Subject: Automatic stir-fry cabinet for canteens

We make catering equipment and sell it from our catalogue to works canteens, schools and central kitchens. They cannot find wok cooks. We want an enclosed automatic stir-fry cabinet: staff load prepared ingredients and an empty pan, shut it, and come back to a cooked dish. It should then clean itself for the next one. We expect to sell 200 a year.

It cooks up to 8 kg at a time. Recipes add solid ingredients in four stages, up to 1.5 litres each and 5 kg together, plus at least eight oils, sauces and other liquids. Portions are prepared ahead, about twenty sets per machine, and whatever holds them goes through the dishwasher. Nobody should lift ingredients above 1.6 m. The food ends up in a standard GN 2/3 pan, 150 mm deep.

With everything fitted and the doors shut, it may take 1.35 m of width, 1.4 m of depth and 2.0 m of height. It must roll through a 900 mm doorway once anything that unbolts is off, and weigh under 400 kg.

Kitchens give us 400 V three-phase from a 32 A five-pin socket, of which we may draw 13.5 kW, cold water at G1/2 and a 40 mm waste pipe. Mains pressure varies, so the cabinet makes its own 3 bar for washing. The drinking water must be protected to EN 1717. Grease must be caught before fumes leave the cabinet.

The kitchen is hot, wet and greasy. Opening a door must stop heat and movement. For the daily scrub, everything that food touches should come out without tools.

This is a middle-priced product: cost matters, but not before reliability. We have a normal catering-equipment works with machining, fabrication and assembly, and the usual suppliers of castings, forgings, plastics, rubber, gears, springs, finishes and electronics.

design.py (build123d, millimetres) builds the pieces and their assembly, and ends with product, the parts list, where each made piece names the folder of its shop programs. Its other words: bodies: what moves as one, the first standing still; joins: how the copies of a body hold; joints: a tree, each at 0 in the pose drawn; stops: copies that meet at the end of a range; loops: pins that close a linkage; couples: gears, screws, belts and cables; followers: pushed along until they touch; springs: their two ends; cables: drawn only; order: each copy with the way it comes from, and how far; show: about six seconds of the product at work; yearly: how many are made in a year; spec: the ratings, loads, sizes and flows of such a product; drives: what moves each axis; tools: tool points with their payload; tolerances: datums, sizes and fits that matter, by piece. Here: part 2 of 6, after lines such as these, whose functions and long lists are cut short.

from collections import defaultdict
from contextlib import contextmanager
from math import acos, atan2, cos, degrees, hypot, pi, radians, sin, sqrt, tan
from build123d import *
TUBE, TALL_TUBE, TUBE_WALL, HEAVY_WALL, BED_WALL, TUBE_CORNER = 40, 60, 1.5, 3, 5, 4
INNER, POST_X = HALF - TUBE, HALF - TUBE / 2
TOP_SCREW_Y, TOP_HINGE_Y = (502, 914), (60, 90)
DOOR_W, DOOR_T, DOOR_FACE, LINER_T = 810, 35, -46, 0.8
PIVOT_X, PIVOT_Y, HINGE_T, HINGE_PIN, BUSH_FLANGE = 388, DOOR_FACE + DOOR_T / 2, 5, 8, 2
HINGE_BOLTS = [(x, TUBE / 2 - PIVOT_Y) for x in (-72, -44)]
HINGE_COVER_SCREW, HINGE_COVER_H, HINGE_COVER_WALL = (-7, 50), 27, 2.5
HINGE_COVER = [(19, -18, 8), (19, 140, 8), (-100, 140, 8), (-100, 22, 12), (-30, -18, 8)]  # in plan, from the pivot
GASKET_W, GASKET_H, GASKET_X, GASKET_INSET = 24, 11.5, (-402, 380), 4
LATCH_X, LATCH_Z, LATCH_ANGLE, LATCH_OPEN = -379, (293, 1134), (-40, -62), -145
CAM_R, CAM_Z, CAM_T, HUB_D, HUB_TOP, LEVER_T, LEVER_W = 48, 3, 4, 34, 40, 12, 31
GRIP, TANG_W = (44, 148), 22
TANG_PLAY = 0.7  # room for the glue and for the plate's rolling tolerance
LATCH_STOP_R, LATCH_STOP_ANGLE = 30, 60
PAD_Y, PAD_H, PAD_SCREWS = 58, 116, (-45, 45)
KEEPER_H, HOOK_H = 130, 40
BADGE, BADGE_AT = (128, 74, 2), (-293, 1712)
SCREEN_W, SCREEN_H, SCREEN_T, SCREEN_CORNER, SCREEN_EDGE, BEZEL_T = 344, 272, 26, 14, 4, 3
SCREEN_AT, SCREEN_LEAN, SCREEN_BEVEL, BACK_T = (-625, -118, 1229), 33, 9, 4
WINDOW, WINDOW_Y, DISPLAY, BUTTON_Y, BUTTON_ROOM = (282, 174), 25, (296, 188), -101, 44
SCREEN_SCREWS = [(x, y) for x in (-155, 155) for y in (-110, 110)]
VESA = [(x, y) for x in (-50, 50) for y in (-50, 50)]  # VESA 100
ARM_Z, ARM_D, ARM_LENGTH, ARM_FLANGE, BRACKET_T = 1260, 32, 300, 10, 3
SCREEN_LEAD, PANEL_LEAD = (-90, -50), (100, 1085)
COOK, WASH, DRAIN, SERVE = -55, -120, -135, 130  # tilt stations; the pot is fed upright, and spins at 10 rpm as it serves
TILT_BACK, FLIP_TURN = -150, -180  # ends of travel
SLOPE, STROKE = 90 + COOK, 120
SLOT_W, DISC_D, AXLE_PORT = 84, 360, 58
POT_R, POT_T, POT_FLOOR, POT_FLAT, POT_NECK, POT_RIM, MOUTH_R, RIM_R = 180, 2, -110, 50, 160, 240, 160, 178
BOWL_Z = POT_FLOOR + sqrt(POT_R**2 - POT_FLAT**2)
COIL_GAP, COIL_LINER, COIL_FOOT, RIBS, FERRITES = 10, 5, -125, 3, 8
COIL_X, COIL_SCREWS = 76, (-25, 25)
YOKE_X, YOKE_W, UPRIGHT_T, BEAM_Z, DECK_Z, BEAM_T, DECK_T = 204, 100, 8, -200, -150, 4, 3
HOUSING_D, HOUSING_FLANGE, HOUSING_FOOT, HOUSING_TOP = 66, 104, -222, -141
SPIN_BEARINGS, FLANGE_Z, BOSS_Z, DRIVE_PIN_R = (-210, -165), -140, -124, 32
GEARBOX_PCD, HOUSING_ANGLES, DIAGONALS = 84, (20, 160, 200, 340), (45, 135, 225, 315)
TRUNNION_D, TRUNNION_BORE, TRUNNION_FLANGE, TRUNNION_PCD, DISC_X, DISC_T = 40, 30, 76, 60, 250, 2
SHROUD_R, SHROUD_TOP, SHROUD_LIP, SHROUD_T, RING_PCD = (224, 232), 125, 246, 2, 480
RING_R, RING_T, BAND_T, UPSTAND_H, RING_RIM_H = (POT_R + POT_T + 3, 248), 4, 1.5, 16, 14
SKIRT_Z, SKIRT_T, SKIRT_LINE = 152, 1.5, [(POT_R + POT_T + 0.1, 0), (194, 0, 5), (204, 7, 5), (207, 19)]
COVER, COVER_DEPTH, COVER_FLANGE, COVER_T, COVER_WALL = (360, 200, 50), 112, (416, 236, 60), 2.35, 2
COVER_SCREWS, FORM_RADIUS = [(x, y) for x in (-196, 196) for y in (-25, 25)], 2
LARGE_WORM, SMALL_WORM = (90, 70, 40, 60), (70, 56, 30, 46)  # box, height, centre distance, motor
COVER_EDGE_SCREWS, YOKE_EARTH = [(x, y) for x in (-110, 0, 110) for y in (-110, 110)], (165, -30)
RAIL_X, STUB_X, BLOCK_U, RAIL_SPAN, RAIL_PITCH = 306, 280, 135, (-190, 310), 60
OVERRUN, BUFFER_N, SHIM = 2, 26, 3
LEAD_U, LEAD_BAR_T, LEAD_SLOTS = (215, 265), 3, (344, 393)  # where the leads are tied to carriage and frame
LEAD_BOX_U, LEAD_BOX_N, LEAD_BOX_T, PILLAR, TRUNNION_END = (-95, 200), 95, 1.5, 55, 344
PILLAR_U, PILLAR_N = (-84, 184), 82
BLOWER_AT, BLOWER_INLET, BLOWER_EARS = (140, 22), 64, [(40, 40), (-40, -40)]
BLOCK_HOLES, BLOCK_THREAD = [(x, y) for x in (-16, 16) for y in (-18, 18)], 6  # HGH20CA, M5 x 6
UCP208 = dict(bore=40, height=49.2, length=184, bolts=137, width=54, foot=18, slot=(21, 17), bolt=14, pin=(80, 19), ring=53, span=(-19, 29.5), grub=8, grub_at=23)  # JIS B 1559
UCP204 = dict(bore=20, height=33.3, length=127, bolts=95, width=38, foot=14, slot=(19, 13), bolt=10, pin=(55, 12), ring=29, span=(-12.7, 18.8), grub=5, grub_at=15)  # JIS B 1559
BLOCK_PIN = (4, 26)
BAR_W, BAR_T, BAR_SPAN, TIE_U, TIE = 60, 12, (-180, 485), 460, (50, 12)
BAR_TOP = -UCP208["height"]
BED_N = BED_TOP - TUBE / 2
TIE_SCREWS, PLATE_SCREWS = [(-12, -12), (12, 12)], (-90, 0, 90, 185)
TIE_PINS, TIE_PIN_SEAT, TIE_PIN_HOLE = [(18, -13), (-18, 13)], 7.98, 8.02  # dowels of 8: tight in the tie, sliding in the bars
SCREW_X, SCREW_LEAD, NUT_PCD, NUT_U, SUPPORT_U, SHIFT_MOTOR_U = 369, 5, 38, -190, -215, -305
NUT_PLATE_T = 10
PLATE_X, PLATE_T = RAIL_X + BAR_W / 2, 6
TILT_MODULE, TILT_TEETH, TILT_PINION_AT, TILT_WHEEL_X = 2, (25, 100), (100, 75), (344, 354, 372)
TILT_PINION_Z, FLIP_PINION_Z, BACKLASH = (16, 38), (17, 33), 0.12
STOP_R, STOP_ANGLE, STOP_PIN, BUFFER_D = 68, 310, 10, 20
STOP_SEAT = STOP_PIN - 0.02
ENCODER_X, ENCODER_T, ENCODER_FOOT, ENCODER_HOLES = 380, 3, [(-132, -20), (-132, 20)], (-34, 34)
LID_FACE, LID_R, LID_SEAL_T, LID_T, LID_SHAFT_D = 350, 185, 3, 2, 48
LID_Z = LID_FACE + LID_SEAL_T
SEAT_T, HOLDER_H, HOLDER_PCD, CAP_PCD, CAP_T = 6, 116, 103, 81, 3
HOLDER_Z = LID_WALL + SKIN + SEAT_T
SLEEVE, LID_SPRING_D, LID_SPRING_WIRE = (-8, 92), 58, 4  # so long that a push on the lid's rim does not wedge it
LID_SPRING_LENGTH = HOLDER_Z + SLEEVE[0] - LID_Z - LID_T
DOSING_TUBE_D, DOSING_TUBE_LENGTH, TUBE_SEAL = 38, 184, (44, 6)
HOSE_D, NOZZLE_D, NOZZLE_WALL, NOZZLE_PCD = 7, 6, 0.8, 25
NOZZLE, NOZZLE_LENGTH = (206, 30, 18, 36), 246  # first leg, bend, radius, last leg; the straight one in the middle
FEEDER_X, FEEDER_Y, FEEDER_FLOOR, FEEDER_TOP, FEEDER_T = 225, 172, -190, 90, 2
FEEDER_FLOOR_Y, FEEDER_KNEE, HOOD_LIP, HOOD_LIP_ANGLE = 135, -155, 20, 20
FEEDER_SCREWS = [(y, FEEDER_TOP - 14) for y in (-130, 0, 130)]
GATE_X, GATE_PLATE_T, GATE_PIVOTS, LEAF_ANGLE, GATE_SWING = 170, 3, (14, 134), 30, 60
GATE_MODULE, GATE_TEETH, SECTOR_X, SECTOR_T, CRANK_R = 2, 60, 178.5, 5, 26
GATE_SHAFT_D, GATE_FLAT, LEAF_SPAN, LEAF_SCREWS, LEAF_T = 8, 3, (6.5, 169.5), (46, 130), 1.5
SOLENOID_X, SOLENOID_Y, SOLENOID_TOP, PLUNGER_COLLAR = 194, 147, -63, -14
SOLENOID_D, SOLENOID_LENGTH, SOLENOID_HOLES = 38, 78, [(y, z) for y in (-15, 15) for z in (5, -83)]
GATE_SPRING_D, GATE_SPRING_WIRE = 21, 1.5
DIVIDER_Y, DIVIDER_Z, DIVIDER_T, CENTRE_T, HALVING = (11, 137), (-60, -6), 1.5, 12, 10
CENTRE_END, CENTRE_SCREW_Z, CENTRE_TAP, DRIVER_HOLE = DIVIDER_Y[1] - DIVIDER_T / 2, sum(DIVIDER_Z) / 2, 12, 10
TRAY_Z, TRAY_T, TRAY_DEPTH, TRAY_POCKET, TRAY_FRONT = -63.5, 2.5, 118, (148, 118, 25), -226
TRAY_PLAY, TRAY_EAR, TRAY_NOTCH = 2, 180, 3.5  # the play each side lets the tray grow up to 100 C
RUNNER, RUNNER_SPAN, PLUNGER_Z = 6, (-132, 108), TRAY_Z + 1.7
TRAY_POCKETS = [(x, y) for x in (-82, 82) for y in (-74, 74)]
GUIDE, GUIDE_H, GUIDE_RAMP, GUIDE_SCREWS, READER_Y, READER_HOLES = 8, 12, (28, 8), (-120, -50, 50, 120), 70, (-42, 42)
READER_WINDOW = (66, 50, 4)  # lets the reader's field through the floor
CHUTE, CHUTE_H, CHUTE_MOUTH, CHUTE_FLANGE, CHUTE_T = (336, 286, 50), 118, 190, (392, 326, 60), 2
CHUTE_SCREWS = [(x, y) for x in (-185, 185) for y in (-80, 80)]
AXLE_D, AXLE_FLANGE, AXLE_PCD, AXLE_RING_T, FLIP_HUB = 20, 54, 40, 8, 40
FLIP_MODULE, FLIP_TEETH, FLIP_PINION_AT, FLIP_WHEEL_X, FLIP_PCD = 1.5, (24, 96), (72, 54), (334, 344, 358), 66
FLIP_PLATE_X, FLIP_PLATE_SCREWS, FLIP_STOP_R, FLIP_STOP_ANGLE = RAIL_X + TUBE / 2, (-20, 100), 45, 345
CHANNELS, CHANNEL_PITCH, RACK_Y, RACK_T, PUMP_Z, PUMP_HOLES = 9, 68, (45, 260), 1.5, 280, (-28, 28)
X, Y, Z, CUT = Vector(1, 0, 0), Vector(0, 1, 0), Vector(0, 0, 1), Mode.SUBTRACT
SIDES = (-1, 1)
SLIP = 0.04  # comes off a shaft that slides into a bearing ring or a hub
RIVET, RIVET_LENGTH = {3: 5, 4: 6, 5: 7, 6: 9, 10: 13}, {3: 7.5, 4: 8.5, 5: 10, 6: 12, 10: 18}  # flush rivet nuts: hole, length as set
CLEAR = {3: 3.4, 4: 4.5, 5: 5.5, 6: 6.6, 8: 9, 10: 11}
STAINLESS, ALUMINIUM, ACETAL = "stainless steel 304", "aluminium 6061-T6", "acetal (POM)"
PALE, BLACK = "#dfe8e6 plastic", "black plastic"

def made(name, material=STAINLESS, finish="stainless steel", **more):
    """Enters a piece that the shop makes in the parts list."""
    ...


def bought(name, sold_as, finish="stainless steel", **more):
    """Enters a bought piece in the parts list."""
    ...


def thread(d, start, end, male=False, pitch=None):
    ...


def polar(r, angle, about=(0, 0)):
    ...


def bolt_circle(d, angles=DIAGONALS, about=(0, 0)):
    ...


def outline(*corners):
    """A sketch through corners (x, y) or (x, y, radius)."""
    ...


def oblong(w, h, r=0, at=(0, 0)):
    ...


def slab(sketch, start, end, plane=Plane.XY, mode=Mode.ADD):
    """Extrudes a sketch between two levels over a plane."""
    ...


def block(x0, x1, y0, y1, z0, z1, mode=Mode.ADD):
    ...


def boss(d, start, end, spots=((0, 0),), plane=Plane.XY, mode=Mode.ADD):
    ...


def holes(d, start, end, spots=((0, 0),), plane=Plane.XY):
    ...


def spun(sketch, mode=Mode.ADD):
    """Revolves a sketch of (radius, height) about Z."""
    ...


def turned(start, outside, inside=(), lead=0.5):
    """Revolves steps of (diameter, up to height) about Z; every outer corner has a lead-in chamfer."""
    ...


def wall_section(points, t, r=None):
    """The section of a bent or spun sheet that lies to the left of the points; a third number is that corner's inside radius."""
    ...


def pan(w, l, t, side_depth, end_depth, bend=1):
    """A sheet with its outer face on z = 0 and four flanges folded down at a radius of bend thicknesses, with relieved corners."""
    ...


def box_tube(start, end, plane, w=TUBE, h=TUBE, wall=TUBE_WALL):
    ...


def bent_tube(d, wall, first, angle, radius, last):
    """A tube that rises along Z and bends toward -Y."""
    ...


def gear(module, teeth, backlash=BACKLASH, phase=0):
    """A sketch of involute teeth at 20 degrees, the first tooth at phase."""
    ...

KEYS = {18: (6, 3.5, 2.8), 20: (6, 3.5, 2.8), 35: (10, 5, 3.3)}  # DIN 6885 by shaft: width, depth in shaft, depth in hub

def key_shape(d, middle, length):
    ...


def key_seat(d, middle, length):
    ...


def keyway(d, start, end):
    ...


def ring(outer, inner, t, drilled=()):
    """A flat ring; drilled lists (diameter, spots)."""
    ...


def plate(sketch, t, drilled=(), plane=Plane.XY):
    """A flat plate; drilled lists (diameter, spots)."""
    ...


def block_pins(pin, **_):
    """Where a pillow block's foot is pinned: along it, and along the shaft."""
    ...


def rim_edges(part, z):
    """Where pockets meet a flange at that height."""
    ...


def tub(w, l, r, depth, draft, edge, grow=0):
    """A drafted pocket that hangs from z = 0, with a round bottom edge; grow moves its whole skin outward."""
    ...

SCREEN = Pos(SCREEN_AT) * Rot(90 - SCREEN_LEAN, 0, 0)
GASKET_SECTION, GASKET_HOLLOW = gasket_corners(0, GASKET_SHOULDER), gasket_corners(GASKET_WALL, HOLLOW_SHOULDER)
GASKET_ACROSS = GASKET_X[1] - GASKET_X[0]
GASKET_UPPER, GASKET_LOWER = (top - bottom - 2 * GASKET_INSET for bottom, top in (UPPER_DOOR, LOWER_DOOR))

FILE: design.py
def gasket(length):
    """A hollow profile, mitred at both ends; its outer edge lies along X."""
    with BuildPart() as part:
        slab(outline(*GASKET_SECTION) - outline(*GASKET_HOLLOW), -length / 2, length / 2, Plane.YZ)
        for s in SIDES:
            slab(outline((s * length / 2, 0), (s * length / 2, 30), (s * (length / 2 - 30), 30)), 0, GASKET_H, mode=CUT)
    return part.part


@made("Cross gasket", "silicone", "#c9c4bc plastic")
def make_cross_gasket():
    return gasket(GASKET_ACROSS)


@made("Upper gasket", "silicone", "#c9c4bc plastic")
def make_upper_gasket():
    return gasket(GASKET_UPPER)


@made("Lower gasket", "silicone", "#c9c4bc plastic")
def make_lower_gasket():
    return gasket(GASKET_LOWER)


@made("Door plaque", "acrylic", "#1c130d plastic")
def make_door_plaque():
    return plate(oblong(*BADGE[:2], 2), BADGE[2])


@made("Hinge plate")
def make_hinge_plate():
    shape = outline((-85, 64, 3), (-85, -11, 8), (13, -11, 8), (13, 25, 8), (-29, 25, 1), (-29, 64, 3))
    return plate(shape, HINGE_T, [(HINGE_PIN, [(0, 0)]), (CLEAR[6], HINGE_BOLTS)])


TOP_HINGE_SCREWS = [(POST_X - PIVOT_X, y - PIVOT_Y) for y in TOP_HINGE_Y]


@made("Top hinge")
def make_top_hinge():
    return plate(oblong(40, 144, 10, (-7, 60)), HINGE_T, [(HINGE_PIN, [(0, 0)]), (CLEAR[5], TOP_HINGE_SCREWS), (5, [HINGE_COVER_SCREW])])


@made("Hinge cover", "ABS", "#cfc8c0 plastic")
def make_hinge_cover():
    plan = outline(*HINGE_COVER)
    hollow = offset(plan, -HINGE_COVER_WALL)
    with BuildPart() as part:
        slab(plan, 0, HINGE_COVER_H)
        chamfer(part.edges().group_by(Axis.Z)[-1], 2)
        slab(hollow, 0, HINGE_COVER_H - 3, mode=CUT)
        boss(16, HINGE_T, HINGE_COVER_H - 3, [HINGE_COVER_SCREW])
        holes(CLEAR[5], 0, HINGE_COVER_H, [HINGE_COVER_SCREW])
    return part.part


# ---------------------------------------------------------------- Latches: z stands out from the door, the lever lies along X
@made("Latch cam")
def make_latch_cam():
    with BuildPart() as part:
        with BuildSketch():
            Circle(CAM_R)
            Rectangle(CAM_R + 5, 2 * CAM_R, rotation=-10, align=(Align.MIN, Align.CENTER), mode=CUT)
            fillet(vertices().filter_by(lambda v: abs(v.Y) > CAM_R - 1), 6)
            Circle(HUB_D / 2 + 4)
            with BuildLine(mode=Mode.PRIVATE) as track:
                CenterArc((0, 0), LATCH_STOP_R, LATCH_STOP_ANGLE - LATCH_ANGLE[0], LATCH_ANGLE[0] - LATCH_OPEN)
            SlotArc(track.edge(), 10.4, mode=CUT)
            Circle(6.3, mode=CUT)
        extrude(amount=CAM_T)
    return part.part


@made("Latch hub")
def make_latch_hub():
    length = HUB_TOP - CAM_Z - CAM_T
    with BuildPart() as part:
        turned(0, [(HUB_D, length)], [(12, length)])
    return part.part


@made("Latch lever")
def make_latch_lever():
    with BuildPart() as part:
        boss(HUB_D, 0, LEVER_T)
        block(0, GRIP[0], -LEVER_W / 2, LEVER_W / 2, 0, LEVER_T)
        block(GRIP[0], GRIP[1] - 12, -TANG_W / 2, TANG_W / 2, 0, LEVER_T)
        holes(20, 0, LEVER_T)
    return part.part


@made("Latch grip", "ABS", "#1b1612 plastic")
def make_latch_grip():
    with BuildPart() as part:
        slab(oblong(LEVER_W + 1, LEVER_T + 5, 3), *GRIP, Plane.YZ)
        chamfer(part.edges().group_by(Axis.X)[-1], 1)
        slab(oblong(TANG_W + 0.3, LEVER_T + TANG_PLAY), GRIP[0], GRIP[1] - 10, Plane.YZ, CUT)
    return part.part


# The keeper: z stands out from the side panel, x runs forward from the door's face.
KEEPER_REAR, KEEPER_STEP, KEEPER_FRONT, HOOK_FRONT = -119, -56, -22, 32
KEEPER_FOOT, KEEPER_BODY, KEEPER_TOP, KEEPER_RELIEF, HOOK_TIP, HOOK_THROAT = 12, 31, 37, 3, 7, 25
HOOK_RAMP = [(CAM_Z + CAM_T + 4, -HOOK_H / 2), (CAM_Z + CAM_T, -5), (CAM_Z + CAM_T, 5), (CAM_Z + CAM_T + 4, HOOK_H / 2)]
KEEPER_HOLES = [(DOOR_FACE - PAD_Y, z) for z in PAD_SCREWS]
KEEPER_SHAPE = [(KEEPER_REAR, -KEEPER_H / 2, 4), (KEEPER_FRONT, -KEEPER_H / 2, 4), (KEEPER_FRONT, -HOOK_H / 2, 10), (HOOK_FRONT, -HOOK_H / 2, 4)]
KEEPER_SHAPE += [(x, -y, r) for x, y, r in KEEPER_SHAPE[::-1]]


@made("Latch keeper", ALUMINIUM, "aluminium")
def make_latch_keeper():
    """Its hook has a ramp each way, up which the cam draws the door on to the gasket."""
    with BuildPart() as part:
        slab(outline(*KEEPER_SHAPE), 0, KEEPER_TOP)
        block(KEEPER_REAR, KEEPER_STEP, -KEEPER_H, KEEPER_H, KEEPER_FOOT, KEEPER_TOP, CUT)
        block(KEEPER_STEP, KEEPER_FRONT + 10, -KEEPER_H, KEEPER_H, KEEPER_BODY, KEEPER_TOP, CUT)
        block(KEEPER_STEP + 10, HOOK_FRONT, -KEEPER_H, KEEPER_H, 0, KEEPER_RELIEF, CUT)
        block(KEEPER_FRONT + 10, HOOK_FRONT, -KEEPER_H, KEEPER_H, 0, HOOK_TIP, CUT)
        slab(outline((KEEPER_FRONT + 10, -HOOK_H / 2), *HOOK_RAMP, (KEEPER_FRONT + 10, HOOK_H / 2)), 0, HOOK_THROAT, mode=CUT)
        with Locations(*[(x, y, KEEPER_FOOT) for x, y in KEEPER_HOLES]):
            CounterSinkHole(CLEAR[6] / 2, 6.72, counter_sink_angle=90)  # ISO 10642 M6
    return part.part


# ---------------------------------------------------------------- Screen: its face lies on z = 0
@made("Screen housing", ALUMINIUM, "#8f8a7e paint")
def make_screen_housing():
    with BuildPart() as part:
        slab(oblong(SCREEN_W, SCREEN_H, SCREEN_CORNER), -SCREEN_T, 0)
        fillet(part.edges().group_by(Axis.Z)[-1], SCREEN_EDGE)
        chamfer(part.edges().group_by(Axis.Z)[0], SCREEN_BEVEL)
        slab(oblong(*WINDOW, 4, (0, WINDOW_Y)), -BEZEL_T, 0, mode=CUT)
        slab(oblong(DISPLAY[0] + 0.6, DISPLAY[1] + 0.6, 6, (0, WINDOW_Y)), -SCREEN_T, -BEZEL_T, mode=CUT)
        holes(BUTTON_ROOM, -SCREEN_T, -BEZEL_T, [(0, BUTTON_Y)])
        block(-6, 6, BUTTON_Y, 0, -SCREEN_T, 10 - SCREEN_T, CUT)
        holes(22.3, -BEZEL_T, 0, [(0, BUTTON_Y)])
        holes(4, -SCREEN_T, 10 - SCREEN_T, SCREEN_SCREWS)
        holes(3.3, -SCREEN_T, 13 - SCREEN_T, SCREEN_SCREWS)
    return part.part


@made("Screen back", "aluminium 5052-H32", "#8f8a7e paint")
def make_screen_back():
    return plate(oblong(SCREEN_W - 20, SCREEN_H - 20, SCREEN_CORNER - 10), BACK_T, [(CLEAR[4], SCREEN_SCREWS), (4, VESA), (12, [SCREEN_LEAD])])


@made("Screen bracket")
def make_screen_bracket():
    _, y, z = ((SCREEN * Pos(0, 0, -SCREEN_T - BACK_T)).inverse() * Pos(SCREEN_AT[0], PAD_Y, ARM_Z)).position
    ear = outline((-62, -8), (62, -8), (y + 26, z + 14, 20), (y + 26, z - 26, 20), (y - 14, z - 26, 20), (-62, -24, 5))
    with BuildPart() as part:
        slab(wall_section([(75, -8), (75, 0), (-75, 0), (-75, -8)], BRACKET_T), -62, 62, Plane.XZ)
        for x in (-75, 75 - BRACKET_T):
            slab(ear, x, x + BRACKET_T, Plane.YZ)
        holes(ARM_D + 0.3, -75, 75, [(y, z)], Plane.YZ)
        holes(CLEAR[4], -BRACKET_T, 0, VESA)
    return part.part


@made("Screen arm")
def make_screen_arm():
    return ring(ARM_D, ARM_D - 4, ARM_LENGTH)


@made("Arm flange")
def make_arm_flange():
    return plate(oblong(44, 112, 10), ARM_FLANGE, [(CLEAR[6], [(0, z) for z in PAD_SCREWS])], Plane.YZ)


# ---------------------------------------------------------------- Pot and spin axis
def pot_line():
    """The inside of the pot: flat, bowl, wall, neck and rim."""
    start = degrees(acos(POT_FLAT / POT_R))
    knee = BOWL_Z - POT_R * tan(radians(start / 2))
    return [(6.5, POT_FLOOR), (POT_FLAT, POT_FLOOR, 8), (POT_R, knee, POT_R - 2), (POT_R, POT_NECK, 40), (MOUTH_R - 2, POT_RIM, 4), (RIM_R, POT_RIM)]


@made("Pot", "stainless steel 430", "#3a3a3c paint")
def make_pot():
    with BuildPart() as part:
        spun(wall_section(pot_line()[::-1], POT_T))
    return part.part


@made("Pot skirt", "stainless steel 430", "#3a3a3c paint")
def make_pot_skirt():
    """Seam-welded round the pot, mouth down: it sheds what runs down the wall outside the shroud's upstand."""
    with BuildPart() as part:
        spun(wall_section(SKIRT_LINE[::-1], SKIRT_T))
    return part.part


@made("Pot rib", "stainless steel 430", "#3a3a3c paint")
def make_pot_rib():
    _, flat, knee, _, _, _ = pot_line()
    with BuildPart() as part:
        slab(wall_section([flat[:2], (*knee[:2], knee[2] - 28), (POT_R, POT_NECK - 10)], 28), -1.5, 1.5, Plane.XZ)
        slab(outline((85, -120), (200, -120), (200, POT_NECK + 5), (85, 50)), -2, 2, Plane.XZ, Mode.INTERSECT)
    return part.part


DRIVE_PINS = [(0, s * DRIVE_PIN_R) for s in SIDES]


@made("Pot boss", "stainless steel 430")
def make_pot_boss():
    """Of the pot's own steel, like flange and shaft, so that weld, enamel and stud grow alike in the heat."""
    top = POT_FLOOR - POT_T
    with BuildPart() as part:
        turned(BOSS_Z, [(89.9, top)], [(13, top)])
        holes(8.2, BOSS_Z, top, DRIVE_PINS)
    return part.part


@made("Drive flange", "stainless steel 430")
def make_drive_flange():
    """Its rim overhangs the seal and slings water off."""
    with BuildPart() as part:
        turned(FLANGE_Z, [(100, BOSS_Z + 4)], [(20, BOSS_Z), (90, BOSS_Z + 4)])
        keyway(20, FLANGE_Z, BOSS_Z)
        holes(8, FLANGE_Z, BOSS_Z, DRIVE_PINS)
    return part.part


SPIN_KEYS = [(18, -257, 40), (20, -132.5, 14)]  # shaft, middle, length
POT_STUD, SPIN_CLIP_Z = (BOSS_Z + 5, POT_FLOOR + 14.5), HOUSING_FOOT - LARGE_WORM[1]


@made("Spin shaft", "stainless steel 430", threads=[thread(12, (0, 0, POT_STUD[1]), (0, 0, POT_STUD[0]), True)])
def make_spin_shaft():
    low, high = SPIN_BEARINGS
    with BuildPart() as part:
        turned(SPIN_CLIP_Z - 5, [(17.98, SPIN_CLIP_Z - 1.3), (17, SPIN_CLIP_Z), (17.98, HOUSING_FOOT + 3), (25.01, low - 1.3), (23.9, low), (25.01, high + 15), (30, FLANGE_Z), (19.98, BOSS_Z - 0.5), (9.4, POT_STUD[0]), (12, POT_STUD[1])])
        for seat in SPIN_KEYS:
            key_seat(*seat)
    return part.part


@made("Spin housing", ALUMINIUM, "aluminium")
def make_spin_housing():
    low, high = SPIN_BEARINGS
    with BuildPart() as part:
        turned(HOUSING_FOOT, [(HOUSING_FLANGE, BEAM_Z), (HOUSING_D, HOUSING_TOP)], [(51.99, low + 15), (46, high), (51.99, HOUSING_TOP)])  # 6205 seats, K7
        holes(6, HOUSING_FOOT, BEAM_Z, bolt_circle(GEARBOX_PCD))
        with Locations(*[Pos(x, y, HOUSING_FOOT) * Rot(180, 0, 0) for x, y in bolt_circle(GEARBOX_PCD, HOUSING_ANGLES)]):
            CounterSinkHole(CLEAR[6] / 2, 6.72, counter_sink_angle=90)  # ISO 10642 M6
    return part.part


@made("Yoke beam")
def make_yoke_beam():
    a, h = YOKE_W / 2, DECK_Z - DECK_T - BEAM_Z
    with BuildPart() as part:
        slab(wall_section([(-a, h), (-a, 0), (a, 0), (a, h)], BEAM_T, 5), -YOKE_X, YOKE_X, Plane.YZ)
        holes(HOUSING_D + 0.3, 0, BEAM_T)
        holes(RIVET[6], 0, BEAM_T, bolt_circle(GEARBOX_PCD, HOUSING_ANGLES))
        holes(RIVET[5], 0, BEAM_T, COVER_SCREWS)
    return part.part


@made("Yoke deck")
def make_yoke_deck():
    return plate(oblong(2 * YOKE_X, YOKE_W - 4), DECK_T, [(HOUSING_D + 1, [(0, 0)])])


@made("Yoke upright")
def make_yoke_upright():
    a = YOKE_W / 2
    shape = outline((-a, BEAM_Z), (a, BEAM_Z), (a, a, 30), (-a, a, 30))
    return plate(shape, UPRIGHT_T, [(44.2, [(0, 0)]), (8, bolt_circle(TRUNNION_PCD))])


COIL_BRACKET = (COIL_FOOT - DECK_Z, 80)


@made("Coil bracket")
def make_coil_bracket():
    side, length = COIL_BRACKET
    with BuildPart() as part:
        box_tube(-length / 2, length / 2, Plane.XZ, side, side)
        holes(RIVET[5], side / 4, side / 2, [(0, y) for y in COIL_SCREWS])
    return part.part


def shroud_body(grow):
    """Round at the lip; front and back draw in to the drive cover. grow moves the whole skin outward."""
    low, high, floor = SHROUD_R[0] + grow, SHROUD_R[1] + grow, BEAM_Z - grow
    with BuildPart() as part:
        spun(outline((0, floor), (low, floor), (high, SHROUD_TOP), (0, SHROUD_TOP)))
        for s in SIDES:
            slab(outline((s * (130 + grow / 2), floor), (s * 300, floor), (s * (300 + grow / 2), floor + 290)), -300, 300, Plane.YZ, CUT)
        fillet([e for e in part.edges() if e.geom_type not in (GeomType.LINE, GeomType.CIRCLE)], 40 + grow)
        fillet(part.faces().sort_by(Axis.Z)[0].edges(), 5 + grow)
    return part.part


SHROUD_OPENING = (COVER[0] - 10, COVER[1] - 10, COVER[2] - 5)
RING_SCREWS = bolt_circle(RING_PCD, range(30, 360, 60))


@made("Shroud", "PPSU", PALE)
def make_shroud():
    with BuildPart() as part:
        add(shroud_body(SHROUD_T))
        boss(2 * SHROUD_LIP, SHROUD_TOP - SHROUD_T, SHROUD_TOP)
        fillet(rim_edges(part, SHROUD_TOP - SHROUD_T), FORM_RADIUS)
        add(shroud_body(0), mode=CUT)
        slab(oblong(*SHROUD_OPENING), BEAM_Z - 5, BEAM_Z + 1, mode=CUT)
        holes(TRUNNION_FLANGE + 1, -DISC_X, DISC_X, plane=Plane.YZ)
        holes(CLEAR[5], BEAM_Z - 5, BEAM_Z + 1, COVER_SCREWS)
        holes(RIVET[4], BEAM_Z - 5, BEAM_Z + 1, COVER_EDGE_SCREWS)
        holes(CLEAR[3], SHROUD_TOP - SHROUD_T, SHROUD_TOP, RING_SCREWS)
    return part.part


@made("Shroud ring", "aluminium 5052-H32", "#dfe8e6 paint")
def make_shroud_ring():
    return ring(2 * RING_R[1], 2 * RING_R[0], RING_T, [(3, RING_SCREWS)])


@made("Ring upstand", "aluminium 5052-H32", "#dfe8e6 paint")
def make_ring_upstand():
    """Forms a labyrinth with the pot's skirt, through which the cooling air leaves."""
    return ring(2 * (RING_R[0] + BAND_T), 2 * RING_R[0], UPSTAND_H)


@made("Ring rim", "aluminium 5052-H32", "#dfe8e6 paint")
def make_ring_rim():
    return ring(2 * RING_R[1], 2 * (RING_R[1] - BAND_T), RING_RIM_H)


def cover_body(grow):
    return tub(*COVER, COVER_DEPTH, 4, 20, grow)


@made("Drive cover", "PPSU", PALE)
def make_drive_cover():
    with BuildPart() as part:
        add(cover_body(COVER_WALL))
        slab(oblong(*COVER_FLANGE), -COVER_T, 0)
        fillet(rim_edges(part, -COVER_T), FORM_RADIUS)
        add(cover_body(0), mode=CUT)
        holes(CLEAR[5], -COVER_T, 0, COVER_SCREWS)
        holes(CLEAR[4], -COVER_T, 0, COVER_EDGE_SCREWS)
    return part.part


# ---------------------------------------------------------------- Tilt axis: z runs outward from the cabinet's middle
TRUNNION_FACE = DISC_X + DISC_T
TRUNNION_NECK = [(33.95, TRUNNION_FACE), (TRUNNION_FLANGE, TRUNNION_FACE + 10)]
TILT_KEY = (35, (TILT_WHEEL_X[0] + TILT_WHEEL_X[2]) / 2, 25)


@made("Trunnion pad", ALUMINIUM, "aluminium")
def make_trunnion_pad():
    with BuildPart() as part:
        turned(YOKE_X + 2, [(44, YOKE_X + UPRIGHT_T), (TRUNNION_FLANGE, DISC_X)], [(34, DISC_X)])
        holes(CLEAR[8], YOKE_X, DISC_X, bolt_circle(TRUNNION_PCD))
    return part.part


@made("Wall disc")
def make_wall_disc():
    return ring(DISC_D, 34.3, DISC_T, [(CLEAR[8], bolt_circle(TRUNNION_PCD))])


@made("Drive trunnion")
def make_drive_trunnion():
    hub, _, end = TILT_WHEEL_X
    with BuildPart() as part:
        turned(DISC_X - 6, [*TRUNNION_NECK, (TRUNNION_D - SLIP, hub), (35 - SLIP, end), (33, end + 1.6), (35 - SLIP, end + 4), (10 - SLIP, ENCODER_X + 15)])
        key_seat(*TILT_KEY)
        holes(CLEAR[8], TRUNNION_FACE, TRUNNION_FACE + 10, bolt_circle(TRUNNION_PCD))
    return part.part


@made("Cable trunnion")
def make_cable_trunnion():
    with BuildPart() as part:
        turned(DISC_X - 6, [*TRUNNION_NECK, (TRUNNION_D - SLIP, TRUNNION_END)], [(TRUNNION_BORE, TRUNNION_END)])
        holes(CLEAR[8], TRUNNION_FACE, TRUNNION_FACE + 10, bolt_circle(TRUNNION_PCD))
    return part.part


PILLARS = [(u, n) for n in (BAR_TOP - BAR_T / 2, PILLAR_N) for u in PILLAR_U]
BLOWER_SCREWS = [(BLOWER_AT[0] + u, BLOWER_AT[1] + n) for u, n in BLOWER_EARS]
LEAD_BOX, LEAD_BOX_MIDDLE = (LEAD_BOX_U[1] - LEAD_BOX_U[0], 2 * LEAD_BOX_N), (sum(LEAD_BOX_U) / 2, 0)
LEAD_BOX_H, LEAD_N = LEAD_BOX_T + PILLAR, BAR_TOP + LEAD_BAR_T


@made("Lead box", "aluminium 5052-H32", "aluminium")
def make_lead_box():
    """Holds the spirals in which the pot's leads take up the tilt, and leads the blower's dry air into the trunnion."""
    with BuildPart() as blank:
        pan(*LEAD_BOX, LEAD_BOX_T, LEAD_BOX_H, LEAD_BOX_H, 1.5)
    with BuildPart() as part:
        with Locations(Pos(*LEAD_BOX_MIDDLE) * Rot(180, 0, 0)):
            add(blank.part)
        for d, spots in ((TRUNNION_D + 1, [(0, 0)]), (BLOWER_INLET, [BLOWER_AT]), (RIVET[4], BLOWER_SCREWS), (CLEAR[6], PILLARS)):
            holes(d, 0, LEAD_BOX_T, spots)
        block(LEAD_BOX_U[1] - LEAD_BOX_T, LEAD_BOX_U[1], LEAD_N - 2, LEAD_N + 9, 9, LEAD_BOX_H, CUT)
    return part.part


@made("Lead box cover", "aluminium 5052-H32", "aluminium")
def make_lead_box_cover():
    return plate(oblong(*LEAD_BOX, 2, LEAD_BOX_MIDDLE), LEAD_BOX_T, [(CLEAR[6], PILLARS)])


def spur_gear(module, teeth, start, end, bore):
    slab(gear(module, teeth), start, end)
    holes(bore, start - 20, end)
    keyway(bore, start - 20, end)


STOP_PIN_AT = polar(STOP_R, 180 - STOP_ANGLE - SLOPE)


@made("Tilt wheel", "steel C45", "blackened steel")
def make_tilt_wheel():
    hub, start, end = TILT_WHEEL_X
    with BuildPart() as part:
        boss(60, hub, start)
        spur_gear(TILT_MODULE, TILT_TEETH[1], start, end, 35)
        holes(STOP_SEAT, start, end, [STOP_PIN_AT])
    return part.part


@made("Tilt pinion", "steel C45", "blackened steel")
def make_tilt_pinion():
    with BuildPart() as part:
        spur_gear(TILT_MODULE, TILT_TEETH[0], *TILT_PINION_Z, 18)
    return part.part


def buffer_spots(r, first, last):
    """Where two buffers stand, if a stop pin at that radius runs between these angles."""
    reach = degrees(acos(1 - ((STOP_PIN + BUFFER_D) / 2 / r) ** 2 / 2))
    return [polar(r, first - reach), polar(r, last + reach)]


TILT_BUFFERS = buffer_spots(STOP_R, STOP_ANGLE + TILT_BACK, STOP_ANGLE + SERVE)


@made("Tilt plate")
def make_tilt_plate():
    foot = BAR_TOP - BAR_T - 4
    shape = outline((-148, foot, 4), (200, foot, 4), (200, -30, 10), (150, 122, 10), (40, 122, 10), (-148, 36, 10))
    drilled = [(46, [(0, 0)]), (52.2, [TILT_PINION_AT]), (5, ENCODER_FOOT), (10, TILT_BUFFERS),
               (CLEAR[6], bolt_circle(GEARBOX_PCD, about=TILT_PINION_AT) + [(u, BAR_TOP - BAR_T / 2) for u in PLATE_SCREWS])]
    return plate(shape, PLATE_T, drilled, Plane.YZ)


@made("Encoder bracket")
def make_encoder_bracket():
    foot, top = -PLATE_X - PLATE_T, ENCODER_T - ENCODER_X
    with BuildPart() as part:
        slab(wall_section([(foot, -144), (foot, -110), (top, -110), (top, 44)], ENCODER_T), -30, 30)
        holes(CLEAR[5], foot - ENCODER_T, foot, ENCODER_FOOT, Plane.YZ)
        holes(20, top - ENCODER_T, top, plane=Plane.YZ)
        holes(3, top - ENCODER_T, top, [(u, 0) for u in ENCODER_HOLES], Plane.YZ)
    return part.part


# ---------------------------------------------------------------- Shift axis
@made("Carriage bar")
def make_carriage_bar():
    with BuildPart() as part:
        block(-BAR_W / 2, BAR_W / 2, *BAR_SPAN, -BAR_T, 0)
        holes(CLEAR[5], -BAR_T, 0, [(x, s * BLOCK_U + u) for s in SIDES for x, u in BLOCK_HOLES])
        holes(UCP208["bolt"], -BAR_T, 0, [(0, s * UCP208["bolts"] / 2) for s in SIDES])
        holes(BLOCK_PIN[0], -BAR_T, 0, [spot[::-1] for spot in block_pins(**UCP208)])
        holes(CLEAR[6], -BAR_T, 0, [(x, TIE_U + u) for x, u in TIE_SCREWS])
        holes(TIE_PIN_HOLE, -BAR_T, 0, [(x, TIE_U + u) for x, u in TIE_PINS])
        for s, screws in zip(SIDES, (PLATE_SCREWS, PILLAR_U)):
            for d, depth in ((6, 13), (5, 17)):
                holes(d, s * BAR_W / 2, s * (BAR_W / 2 - depth), [(u, -BAR_T / 2) for u in screws], Plane.YZ)
    return part.part


@made("Rail stop")
def make_rail_stop():
    return plate(oblong(24, 32, at=(0, 16)), 10, [(4, [(0, BUFFER_N)])])


@made("Lead bar")
def make_lead_bar():
    start, end = RAIL_X - 6, LEAD_SLOTS[1] + 6
    return plate(oblong(end - start, 20, 3, ((start + end) / 2, 0)) - [oblong(3, 7, 1, (x, 0)) for x in LEAD_SLOTS], LEAD_BAR_T)


@made("Carriage tie")
def make_carriage_tie():
    with BuildPart() as part:
        slab(oblong(*TIE), -PLATE_X, PLATE_X, Plane.YZ)
        holes(6, -TIE[1] / 2, TIE[1] / 2, [(s * RAIL_X + x, u) for s in SIDES for x, u in TIE_SCREWS])
        holes(TIE_PIN_SEAT, -TIE[1] / 2, TIE[1] / 2, [(s * RAIL_X + x, u) for s in SIDES for x, u in TIE_PINS])
    return part.part


@made("Nut plate")
def make_nut_plate():
    inner, under = RAIL_X - BAR_W / 2 - SCREW_X, BAR_TOP - BAR_T - BED_N
    shape = outline((-32, -28, 5), (27, -28, 5), (27, under + 10, 10), (0, under + 36, 10), (inner, under + 36, 5), (inner, under), (-32, under, 5))
    return plate(shape, NUT_PLATE_T, [(28.4, [(0, 0)]), (5, bolt_circle(NUT_PCD))], Plane.XZ)


# ---------------------------------------------------------------- Lid
@made("Lid")
def make_lid():
    """Two rings of holes let the fumes into the collar."""
    return ring(2 * LID_R, LID_SHAFT_D - 1.8, LID_T, [(9, bolt_circle(d, range(0, 360, 15))) for d in (170, 220)])


@made("Lid seal", "rubber FKM", "#d8d4cc plastic")
def make_lid_seal():
    """A facing that the rim drives and that stops splashes; the vented lid holds no pressure."""
    return ring(2 * LID_R, 2 * MOUTH_R - 10, LID_SEAL_T)


@made("Lid shaft")
def make_lid_shaft():
    groove = HOLDER_Z + SLEEVE[1] - LID_Z
    with BuildPart() as part:
        turned(0, [(LID_SHAFT_D - 2, LID_T), (LID_SHAFT_D - 0.1, groove), (45.5, groove + 1.85), (LID_SHAFT_D - 0.1, groove + 7)],
               [(TUBE_SEAL[0], LID_T + TUBE_SEAL[1]), (DOSING_TUBE_D + 2, groove + 7)])
    return part.part


@made("Lid sleeve", "phosphor bronze", "bronze")
def make_lid_sleeve():
    with BuildPart() as part:
        turned(SLEEVE[0], [(62, 0), (55.02, 13), (52, 15.15), (55.02, 20), (53, SLEEVE[1])], [(LID_SHAFT_D, SLEEVE[1])], 0.6)
    return part.part


@made("Lid spring")
def make_lid_spring():
    return ring(LID_SPRING_D, LID_SPRING_D - 2 * LID_SPRING_WIRE, LID_SPRING_LENGTH)


@made("Lid seat")
def make_lid_seat():
    return ring(118, 74, SEAT_T, [(5, bolt_circle(HOLDER_PCD))])


@made("Lid holder", ALUMINIUM, "aluminium")
def make_lid_holder():
    with BuildPart() as part:
        turned(0, [(116, 7), (90, HOLDER_H)], [(79.98, 13), (72, HOLDER_H)])  # 6911 seat, M7
        holes(CLEAR[5], 0, 7, bolt_circle(HOLDER_PCD))
        holes(4, HOLDER_H - 9, HOLDER_H, bolt_circle(CAP_PCD))
        holes(3.3, HOLDER_H - 12, HOLDER_H, bolt_circle(CAP_PCD))
    return part.part

@made("Holder cap")
def make_holder_cap():
    return ring(92, DOSING_TUBE_D + 0.2, CAP_T, [(CLEAR[4], bolt_circle(CAP_PCD))])


@made("Dosing tube")
def make_dosing_tube():
    return ring(DOSING_TUBE_D, DOSING_TUBE_D - 3, DOSING_TUBE_LENGTH)


NOZZLE_ANGLES = range(0, 360, 360 // (CHANNELS - 1))
NOZZLES = [(0, 0)] + bolt_circle(NOZZLE_PCD, NOZZLE_ANGLES)


@made("Nozzle disc")
def make_nozzle_disc():
    return ring(DOSING_TUBE_D, NOZZLE_D + 0.2, LID_T, [(NOZZLE_D + 0.2, NOZZLES[1:])])


@made("Nozzle")
def make_nozzle():
    """Splays outward behind the lid holder, so that each hose has room for a union."""
    with BuildPart() as part:
        bent_tube(NOZZLE_D, NOZZLE_WALL, *NOZZLE)
    return part.part


@made("Centre nozzle")
def make_centre_nozzle():
    return ring(NOZZLE_D, NOZZLE_D - 2 * NOZZLE_WALL, NOZZLE_LENGTH)


# ---------------------------------------------------------------- Feeder, drawn as it is loaded
@made("Feeder shell")
def make_feeder_shell():
    a, top = FEEDER_X, FEEDER_TOP - 4
    corner = [(FEEDER_FLOOR_Y, FEEDER_FLOOR), (FEEDER_Y, FEEDER_FLOOR), (FEEDER_Y, FEEDER_KNEE), (FEEDER_FLOOR_Y, FEEDER_FLOOR + 12)]
    with BuildPart() as part:
        slab(wall_section([(-a, top), (-a, FEEDER_FLOOR), (a, FEEDER_FLOOR), (a, top)], FEEDER_T), -FEEDER_Y, FEEDER_Y, Plane.XZ)
        for s in SIDES:  # the corners are cut back to swing clear of the roof
            slab(outline(*[(s * y, z) for y, z in corner[::s]]), -a, a, Plane.YZ, CUT)
        holes(AXLE_D + 0.2, -a, a, plane=Plane.YZ)
        holes(CLEAR[5], -a, a, bolt_circle(AXLE_PCD), Plane.YZ)
        holes(CLEAR[4], -a, a, FEEDER_SCREWS, Plane.YZ)
        holes(RIVET[3], FEEDER_FLOOR, 0, [(x, READER_Y) for x in READER_HOLES])
        slab(oblong(*READER_WINDOW, (0, READER_Y)), FEEDER_FLOOR, 0, mode=CUT)
    return part.part


@made("Axle ring")
def make_axle_ring():
    return ring(AXLE_FLANGE + 6, AXLE_D + 0.2, AXLE_RING_T, [(5, bolt_circle(AXLE_PCD))])


@made("Feeder hood")
def make_feeder_hood():
    """Top, front and back; the front's lip leads the tray in, and the back is its stop."""
    depth, knee = FEEDER_TOP - TRAY_Z + 12, DIVIDER_Z[0] - FEEDER_TOP + 2 * FEEDER_T
    corner = (-FEEDER_Y, knee - FEEDER_T * tan(radians(45 + HOOD_LIP_ANGLE / 2)))
    with BuildPart() as part:
        pan(2 * (FEEDER_X - FEEDER_T), 2 * FEEDER_Y, FEEDER_T, 22, depth)
        block(-FEEDER_X, FEEDER_X, -FEEDER_Y, FEEDER_T - FEEDER_Y, -depth, knee, CUT)
        slab(wall_section([(-FEEDER_Y, knee + 5), corner, polar(HOOD_LIP, 180 - HOOD_LIP_ANGLE, corner)], FEEDER_T), -GATE_X, GATE_X, Plane.YZ)
        slab(oblong(CHUTE[0] - 4, CHUTE[1] - 4, CHUTE[2]), -FEEDER_T, 0, mode=CUT)
        holes(RIVET[4], -FEEDER_T, 0, CHUTE_SCREWS)
        holes(RIVET[4], -FEEDER_X, FEEDER_X, [(y, z - FEEDER_TOP) for y, z in FEEDER_SCREWS], Plane.YZ)
        holes(DRIVER_HOLE, -FEEDER_Y, FEEDER_Y, [(0, CENTRE_SCREW_Z - FEEDER_TOP)], Plane.XZ)  # the way to the centre wall's screws
    return part.part


JUNCTION_Z, JUNCTION_SIZE, JUNCTION_HOLES = -118, (90, 44, 24), (-52, 52)
GUIDE_HOLES = [(y, TRAY_Z - GUIDE_H / 2) for y in GUIDE_SCREWS]


@made("Gate plate")
def make_gate_plate():
    top, foot = FEEDER_TOP - FEEDER_T, FEEDER_KNEE
    tapped = [(s * SOLENOID_Y + y, SOLENOID_TOP + z) for s in SIDES for y, z in SOLENOID_HOLES] + [(y, JUNCTION_Z) for y in JUNCTION_HOLES]
    drilled = [(10, [(s * y, 0) for s in SIDES for y in GATE_PIVOTS]), (3, tapped), (6, [(0, PLUNGER_Z)]), (CLEAR[3], GUIDE_HOLES)]
    return plate(oblong(2 * (FEEDER_Y - FEEDER_T) - 0.4, top - foot, 3, (0, (top + foot) / 2)), GATE_PLATE_T, drilled, Plane.YZ)


@made("Chamber wall")
def make_chamber_wall():
    h = DIVIDER_Z[1] - DIVIDER_Z[0]
    shape = oblong(2 * GATE_X, h) - oblong(CENTRE_T + 0.2, 2 * HALVING, at=(0, h / 2))
    return plate(shape, DIVIDER_T, [(CLEAR[4], [(0, 0)])], Plane.XZ)


@made("Centre wall", ACETAL, "white plastic")
def make_centre_wall():
    """Is halved into the chamber walls and screwed to the outer two, and is the inner bearing of all eight gate shafts."""
    a, foot, seat = CENTRE_T / 2, DIVIDER_Z[0], DIVIDER_Z[1] - HALVING
    with BuildPart() as part:
        slab(outline((-140, foot), (140, foot), (140, 70, 5), (-140, 70, 5)), -a, a, Plane.YZ)
        for s in SIDES:
            block(-a, a, s * CENTRE_END, s * 140, foot, seat, CUT)
            holes(4, s * CENTRE_END, s * (CENTRE_END - CENTRE_TAP), [(0, CENTRE_SCREW_Z)], Plane.XZ)
            holes(3.3, s * CENTRE_END, s * (CENTRE_END - CENTRE_TAP - 3), [(0, CENTRE_SCREW_Z)], Plane.XZ)
        block(-a, a, -DIVIDER_Y[0] - 1, DIVIDER_Y[0] + 1, foot, seat, CUT)
        holes(GATE_SHAFT_D + 0.2, -a, a, [(s * y, 0) for s in SIDES for y in GATE_PIVOTS], Plane.YZ)
    return part.part


@made("Tray guide")
def make_tray_guide():
    """Its nose stands out of the feeder and lifts the tray's flange into the slot."""
    nose, rear, foot = -FEEDER_Y - GUIDE_RAMP[0], FEEDER_Y - 7, TRAY_Z - GUIDE_H
    shape = outline((rear, foot), (rear, TRAY_Z), (-FEEDER_Y, TRAY_Z, 20), (nose, TRAY_Z - GUIDE_RAMP[1], 2), (nose, foot, 2))
    return plate(shape, GUIDE, [(3, GUIDE_HOLES)], Plane.YZ)


@made("Tray runner")
def make_tray_runner():
    """Carries the loaded pockets, so that the tray's flange only guides."""
    return plate(oblong(RUNNER, RUNNER_SPAN[1] - RUNNER_SPAN[0], at=(0, sum(RUNNER_SPAN) / 2)), RUNNER)


GATE_SHAFT_END = SECTOR_X + SECTOR_T / 2 + 3
GATE_FLATS = [LEAF_SPAN, (SECTOR_X - SECTOR_T / 2, GATE_SHAFT_END)]


@made("Gate shaft", "stainless steel 303")
def make_gate_shaft():
    d, groove = GATE_SHAFT_D, SECTOR_X + SECTOR_T / 2
    with BuildPart() as part:
        turned(0.2, [(d, groove), (5, groove + 0.75), (d, GATE_SHAFT_END)])
        for start, end in GATE_FLATS:
            block(GATE_FLAT, d, -d, d, start, end, CUT)
        holes(3, -d, d, [(0, z) for z in LEAF_SCREWS], Plane.YZ)
    return part.part


@made("Gate leaf")
def make_gate_leaf():
    """x runs along its shaft from the leaf's middle, y to the edge that meets the other leaf."""
    reach = ((GATE_PIVOTS[1] - GATE_PIVOTS[0]) / 2 - (GATE_FLAT + LEAF_T) * sin(radians(LEAF_ANGLE))) / cos(radians(LEAF_ANGLE))
    shape = oblong(LEAF_SPAN[1] - LEAF_SPAN[0] - 0.4, reach + 4, 1, (0, (reach - 4) / 2))
    return plate(shape, LEAF_T, [(CLEAR[3], [(x - sum(LEAF_SPAN) / 2, 0) for x in LEAF_SCREWS])])


CRANK_AT = (-CRANK_R, 0)  # level when the gate is shut, where the spring has its whole lever


def sector(phase, first, last):
    """Teeth between two angles; x points at the mating sector."""
    fan = outline((0, 0), polar(90, first), polar(90, (first + last) / 2), polar(90, last))
    slab(gear(GATE_MODULE, GATE_TEETH, 0.2, phase) & fan, -SECTOR_T / 2, SECTOR_T / 2)
    boss(22, -SECTOR_T / 2, SECTOR_T / 2)
    window = outline(*[(*polar(r, a), 4) for r, a in ((14, (first + last) / 2), (50, first + 10), (50, (first + last) / 2), (50, last - 10))])
    slab(window, -SECTOR_T, SECTOR_T, mode=CUT)


def d_hole():
    with BuildSketch() as sketch:
        Circle(GATE_SHAFT_D / 2 + 0.04)
        with Locations(Rot(0, 0, LEAF_ANGLE - 90) * Pos(GATE_FLAT + 5.04, 0)):
            Rectangle(10, 10, mode=CUT)
    slab(sketch.sketch, -SECTOR_T, SECTOR_T, mode=CUT)


@made("Crank sector")
def make_crank_sector():
    with BuildPart() as part:
        sector(0, -75, 15)
        with BuildSketch():
            SlotCenterPoint(Vector(CRANK_AT) / 2, CRANK_AT, 16)
        extrude(amount=SECTOR_T / 2, both=True)
        d_hole()
        holes(5, -SECTOR_T, SECTOR_T, [CRANK_AT])
    return part.part


@made("Idle sector")
def make_idle_sector():
    with BuildPart() as part:
        sector(180 / GATE_TEETH, -72, 12)
        d_hole()
    return part.part


@made("Gate spring")
def make_gate_spring():
    return ring(GATE_SPRING_D, GATE_SPRING_D - 2 * GATE_SPRING_WIRE, PLUNGER_COLLAR - SOLENOID_TOP)


def chute_body(grow, height=CHUTE_H):
    """From the oblong of the four chambers to a round mouth."""
    mouth = (CHUTE_MOUTH + 8, CHUTE_MOUTH + 8, CHUTE_MOUTH / 2 - 6)
    top = [a + (b - a) * height / CHUTE_H for a, b in zip(CHUTE, mouth)]
    with BuildPart() as part:
        loft([Pos(0, 0, z) * oblong(w + 2 * grow, l + 2 * grow, r + grow) for z, (w, l, r) in ((0, CHUTE), (height, top))])
    return part.part


@made("Chute", "PP", PALE)
def make_chute():
    with BuildPart() as part:
        add(chute_body(CHUTE_T * 1.1))
        slab(oblong(*CHUTE_FLANGE), 0, CHUTE_T)
        add(chute_body(0), mode=CUT)
        holes(CLEAR[4], 0, CHUTE_T, CHUTE_SCREWS)
    return part.part


def tray_pocket(grow):
    return tub(*TRAY_POCKET, TRAY_DEPTH, 2, 18, grow)


def tray_outline():
    """Tapered at the rear to find its way in, with a notch each side for the plungers. The ears by the handle stop a reversed tray at the mouth."""
    a, rear, shoulder = GATE_X - TRAY_PLAY, FEEDER_Y - FEEDER_T, -FEEDER_Y - 4
    side = [(80, TRAY_FRONT, 15), (TRAY_EAR, shoulder - 18, 8), (TRAY_EAR, shoulder, 4), (a, shoulder, 3),
            (a, -5), (a - TRAY_NOTCH, 0, 2.5), (a, 5), (a, rear - 35), (a - 4, rear, 5)]
    return outline(*side, *[(-x, *rest) for x, *rest in side[::-1]])


TRAY_HANDLE = (110, 20, 9, (0, TRAY_FRONT + 23))


@made("Tray", "PP", "#e9e6dc plastic")
def make_tray():
    """Four pockets of 1.8 l. A kitchen keeps a score of trays to each robot, so it is moulded, which also holds the flange's thickness."""
    with BuildPart() as part:
        slab(tray_outline(), -TRAY_T, 0)
        with Locations(*TRAY_POCKETS):
            add(tray_pocket(TRAY_T))
            add(tray_pocket(0), mode=CUT)
        fillet(rim_edges(part, -TRAY_T), 1)
        fillet(rim_edges(part, 0), TRAY_T + 1)
        slab(oblong(*TRAY_HANDLE), -TRAY_T, 0, mode=CUT)
    return part.part


AXLE_NECK = [(AXLE_D, FEEDER_X), (AXLE_FLANGE, FEEDER_X + 6)]
FLIP_KEY = (18, (FLIP_WHEEL_X[0] + FLIP_WHEEL_X[2]) / 2, 18)


@made("Drive axle")
def make_drive_axle():
    start, _, end = FLIP_WHEEL_X
    with BuildPart() as part:
        turned(FEEDER_X - 3, [*AXLE_NECK, (AXLE_D - SLIP, start), (18 - SLIP, end), (17, end + 1.3), (18 - SLIP, end + 4), (10 - SLIP, ENCODER_X + FLIP_PLATE_X - PLATE_X + 15)])
        key_seat(*FLIP_KEY)
        holes(CLEAR[5], FEEDER_X, FEEDER_X + 6, bolt_circle(AXLE_PCD))
    return part.part


@made("Cable axle")
def make_cable_axle():
    with BuildPart() as part:
        turned(FEEDER_X - 3, [*AXLE_NECK, (AXLE_D - SLIP, FLIP_PLATE_X)], [(12, FLIP_PLATE_X)])
        holes(CLEAR[5], FEEDER_X, FEEDER_X + 6, bolt_circle(AXLE_PCD))
    return part.part


@made("Axle seal", "rubber FKM", "black rubber")
def make_axle_seal():
    return ring(AXLE_PORT + 24, AXLE_D - 0.8, 2)


FLIP_PIN_AT = polar(FLIP_STOP_R, 180 - FLIP_STOP_ANGLE)
FLIP_BUFFERS = buffer_spots(FLIP_STOP_R, FLIP_STOP_ANGLE + FLIP_TURN, FLIP_STOP_ANGLE)


@made("Flip wheel", "steel C45", "blackened steel")
def make_flip_wheel():
    hub, start, end = FLIP_WHEEL_X
    with BuildPart() as part:
        boss(FLIP_HUB, hub, start)
        spur_gear(FLIP_MODULE, FLIP_TEETH[1], start, end, 18)
        holes(STOP_SEAT, start, end, [FLIP_PIN_AT])
    return part.part


@made("Flip pinion", "steel C45", "blackened steel")
def make_flip_pinion():
    with BuildPart() as part:
        spur_gear(FLIP_MODULE, FLIP_TEETH[0], *FLIP_PINION_Z, 18)
    return part.part


@made("Flip plate")
def make_flip_plate():
    foot = -UCP204["height"] - TUBE
    shape = outline((-62, foot, 5), (115, foot, 5), (115, 92, 10), (30, 92, 10), (-148, 32, 5), (-148, -32, 5))
    drilled = [(26, [(0, 0)]), (40.2, [FLIP_PINION_AT]), (5, ENCODER_FOOT), (10, FLIP_BUFFERS),
               (CLEAR[6], bolt_circle(FLIP_PCD, about=FLIP_PINION_AT) + [(y, foot + TUBE / 2) for y in FLIP_PLATE_SCREWS])]
    return plate(shape, PLATE_T, drilled, Plane.YZ)


# ---------------------------------------------------------------- Standard parts
SCREW_KINDS = {"Cap screw": "ISO4762", "Button screw": "ISO7380", "Hex bolt": "ISO4017", "Countersunk screw": "ISO10642", "Set screw": "ISO4026"}
CAP_HEADS, BUTTON_HEADS = {3: 5.5, 4: 7, 5: 8.5, 6: 10, 8: 13}, {3: 5.7, 4: 7.6, 5: 9.5, 6: 10.5}
WASHERS = {5: (10, 5.3, 1), 10: (20, 10.5, 2), 14: (28, 15, 2.5)}  # ISO 7089
SOCKETS, FLATS = {3: 2.5, 4: 3, 5: 4, 6: 5, 8: 6}, {6: 10, 8: 13, 10: 16, 12: 18, 14: 21, 22: 27, 50: 60}


def hexagon(flats, start, end, mode=Mode.ADD):
    slab(outline(*bolt_circle(flats / cos(pi / 6), range(0, 360, 60))), start, end, mode=mode)


def make_screw(kind, d, length):
    shank = [(0, -length), (d / 2 - 0.5, -length), (d / 2, 0.5 - length)]
    with BuildPart() as part:
        if kind == "Hex bolt":
            spun(outline(*shank, (d / 2, 0), (0, 0)))
            hexagon(FLATS[d], 0, {6: 4, 8: 5.3, 10: 6.4, 14: 8.8}[d])
        elif kind == "Cap screw":
            r = CAP_HEADS[d] / 2
            spun(outline(*shank, (d / 2, 0), (r, 0), (r, 0.9 * d), (0.9 * r, d), (0, d)))
            hexagon(SOCKETS[d], 0.45 * d, d, CUT)
        elif kind == "Set screw":
            spun(outline(*shank, (d / 2, 0), (0, 0)))
            hexagon(d / 2, -0.4 * d, 0, CUT)
        elif kind == "Button screw":
            r, h = BUTTON_HEADS[d] / 2, 0.55 * d
            spun(outline(*shank, (d / 2, 0), (r, 0), (r, 0.15 * h), (0.9 * r, 0.4 * h), (0.45 * r, h), (0, h)))
            hexagon({3: 2, 4: 2.5, 5: 3, 6: 4}[d], 0.4 * h, h, CUT)
        else:
            spun(outline(*shank, (d / 2, -0.62 * d), (1.12 * d, 0), (0, 0)))
            hexagon(SOCKETS[d] - 1, -0.44 * d, 0, CUT)
    return part.part


def nut(d, h):
    with BuildPart() as part:
        hexagon(FLATS[d], 0, h)
        holes(d, 0, h)
    return part.part


def make_washer(d):
    return ring(*WASHERS[d])


def make_rivet_nut(d):  # the bulge behind the wall is left off
    return sleeve(-RIVET_LENGTH[d], [(RIVET[d], 0)], [(d, -3.5), (d + 0.3, 0)], 0.2)


def dowel(d, length):
    with BuildPart() as part:
        turned(0, [(d, length)], lead=0.6)
    return part.part


def sleeve(start, outside, inside=(), lead=0.3):
    with BuildPart() as part:
        turned(start, outside, inside, lead)
    return part.part


def circlip(groove, width, t):
    with BuildPart() as part:
        boss(groove + 2 * width, 0, t)
        holes(groove, 0, t)
        block(-groove, 0, -1.5, 1.5, 0, t, CUT)
    return part.part


def parallel_key(d, middle, length):
    with BuildPart() as part:
        slab(key_shape(d, middle, length), d / 2 - KEYS[d][1], d / 2 + KEYS[d][2] - 0.3, Plane.YZ)
    return part.part


@bought("Nut M6", "ISO4032 M6")
def make_nut_m6():
    return nut(6, 5.2)


@bought("Rivet stud", "knurled flush rivet stud M6x12, stainless", material=STAINLESS, threads=[thread(6, (0, 0, 0), (0, 0, 12), True)])
def make_rivet_stud():
    return sleeve(-RIVET_LENGTH[6], [(RIVET[6], 0), (6, 12)], lead=0.2)


@bought("Nut M10", "ISO4032 M10")
def make_nut_m10():
    return nut(10, 8.4)


@bought("Lock nut", "self-locking bearing nut M12x1", grams=8, threads=[thread(12, (0, 0, 0), (0, 0, 6), pitch=1)])
def make_lock_nut():
    return nut(12, 6)


@bought("Panel nut", "panel nut M22x1", threads=[thread(22, (0, 0, 0), (0, 0, 4), pitch=1)], grams=8)
def make_panel_nut():
    return nut(22, 4)


@bought("Pot nut", "dome nut M12, stainless A4, with self-locking wedge-ramp thread", material="stainless steel 316", threads=[thread(12, (0, 0, 0), (0, 0, 14.4))])
def make_pot_nut():
    with BuildPart() as part:
        hexagon(FLATS[12], 0, 9.6)
        spun(outline((0, 9.6), (8.55, 9.6), (8.55, 24, 8.2), (0, 24)))
        holes(12, 0, 14.4)
    return part.part


@bought("Dowel 8x22", "ISO2338 8x22", material=STAINLESS)
def make_dowel_8x22():
    return dowel(8, 22)


@bought("Middle hinge pin", "ISO2338 8x40", material=STAINLESS)
def make_middle_hinge_pin():
    return dowel(HINGE_PIN, 40)


@bought("Stop pin", "ISO2338 10x28")
def make_stop_pin():
    return dowel(STOP_PIN, 28)


@bought("Crank pin", "ISO2338 5x35", material=STAINLESS)
def make_crank_pin():
    """It stands so far through the solenoid's yoke that the rod cannot turn off it."""
    return dowel(5, 35)


@bought("Block pin", "spring pin ISO 8752 4x26", material="stainless spring steel 301")
def make_block_pin():
    d, length = BLOCK_PIN
    with BuildPart() as part:
        turned(-length, [(d + 0.04, 0)], [(d - 1.6, 0)], 0.25)
        block(0, d, -0.2, 0.2, -length, 0, CUT)
    return part.part


@bought("Box pillar", "hexagon spacer M6x55, male and female, stainless", material=STAINLESS,
        threads=[thread(6, (0, 0, 0), (0, 0, -10), True), thread(6, (0, 0, PILLAR), (0, 0, PILLAR - 12))])
def make_box_pillar():
    with BuildPart() as part:
        turned(-10, [(6, 1)])
        hexagon(FLATS[6], 0, PILLAR)
        holes(6, PILLAR - 12, PILLAR)
    return part.part


@bought("Thumb screw", "knurled thumb screw DIN 464 M5x16, stainless", material=STAINLESS, threads=[thread(5, (0, 0, 0), (0, 0, -16), True)])
def make_thumb_screw():
    return sleeve(-16, [(5, 0), (10, 7.5), (20, 11.5)], lead=0.5)


@bought("Latch washer", "nylon washer 13x24x1.5", "white plastic", material="PA6")
def make_latch_washer():
    return ring(24, 13, CAM_Z / 2)


@bought("Wave washer", "stainless wave spring 13x24, nested, free 3, 200 N at 1.5", grams=3)
def make_wave_washer():
    return ring(24, 13, CAM_Z / 2)


@bought("Latch pivot", "shoulder screw ISO 7379 12x40 M10 with locking patch", "blackened steel", threads=[thread(10, (0, 0, 0), (0, 0, -16), True)], grams=62)
def make_latch_pivot():
    with BuildPart() as part:
        turned(-16, [(10, 0), (11.95, HUB_TOP), (18, HUB_TOP + 10)])
        hexagon(6, HUB_TOP + 5, HUB_TOP + 10, CUT)
    return part.part
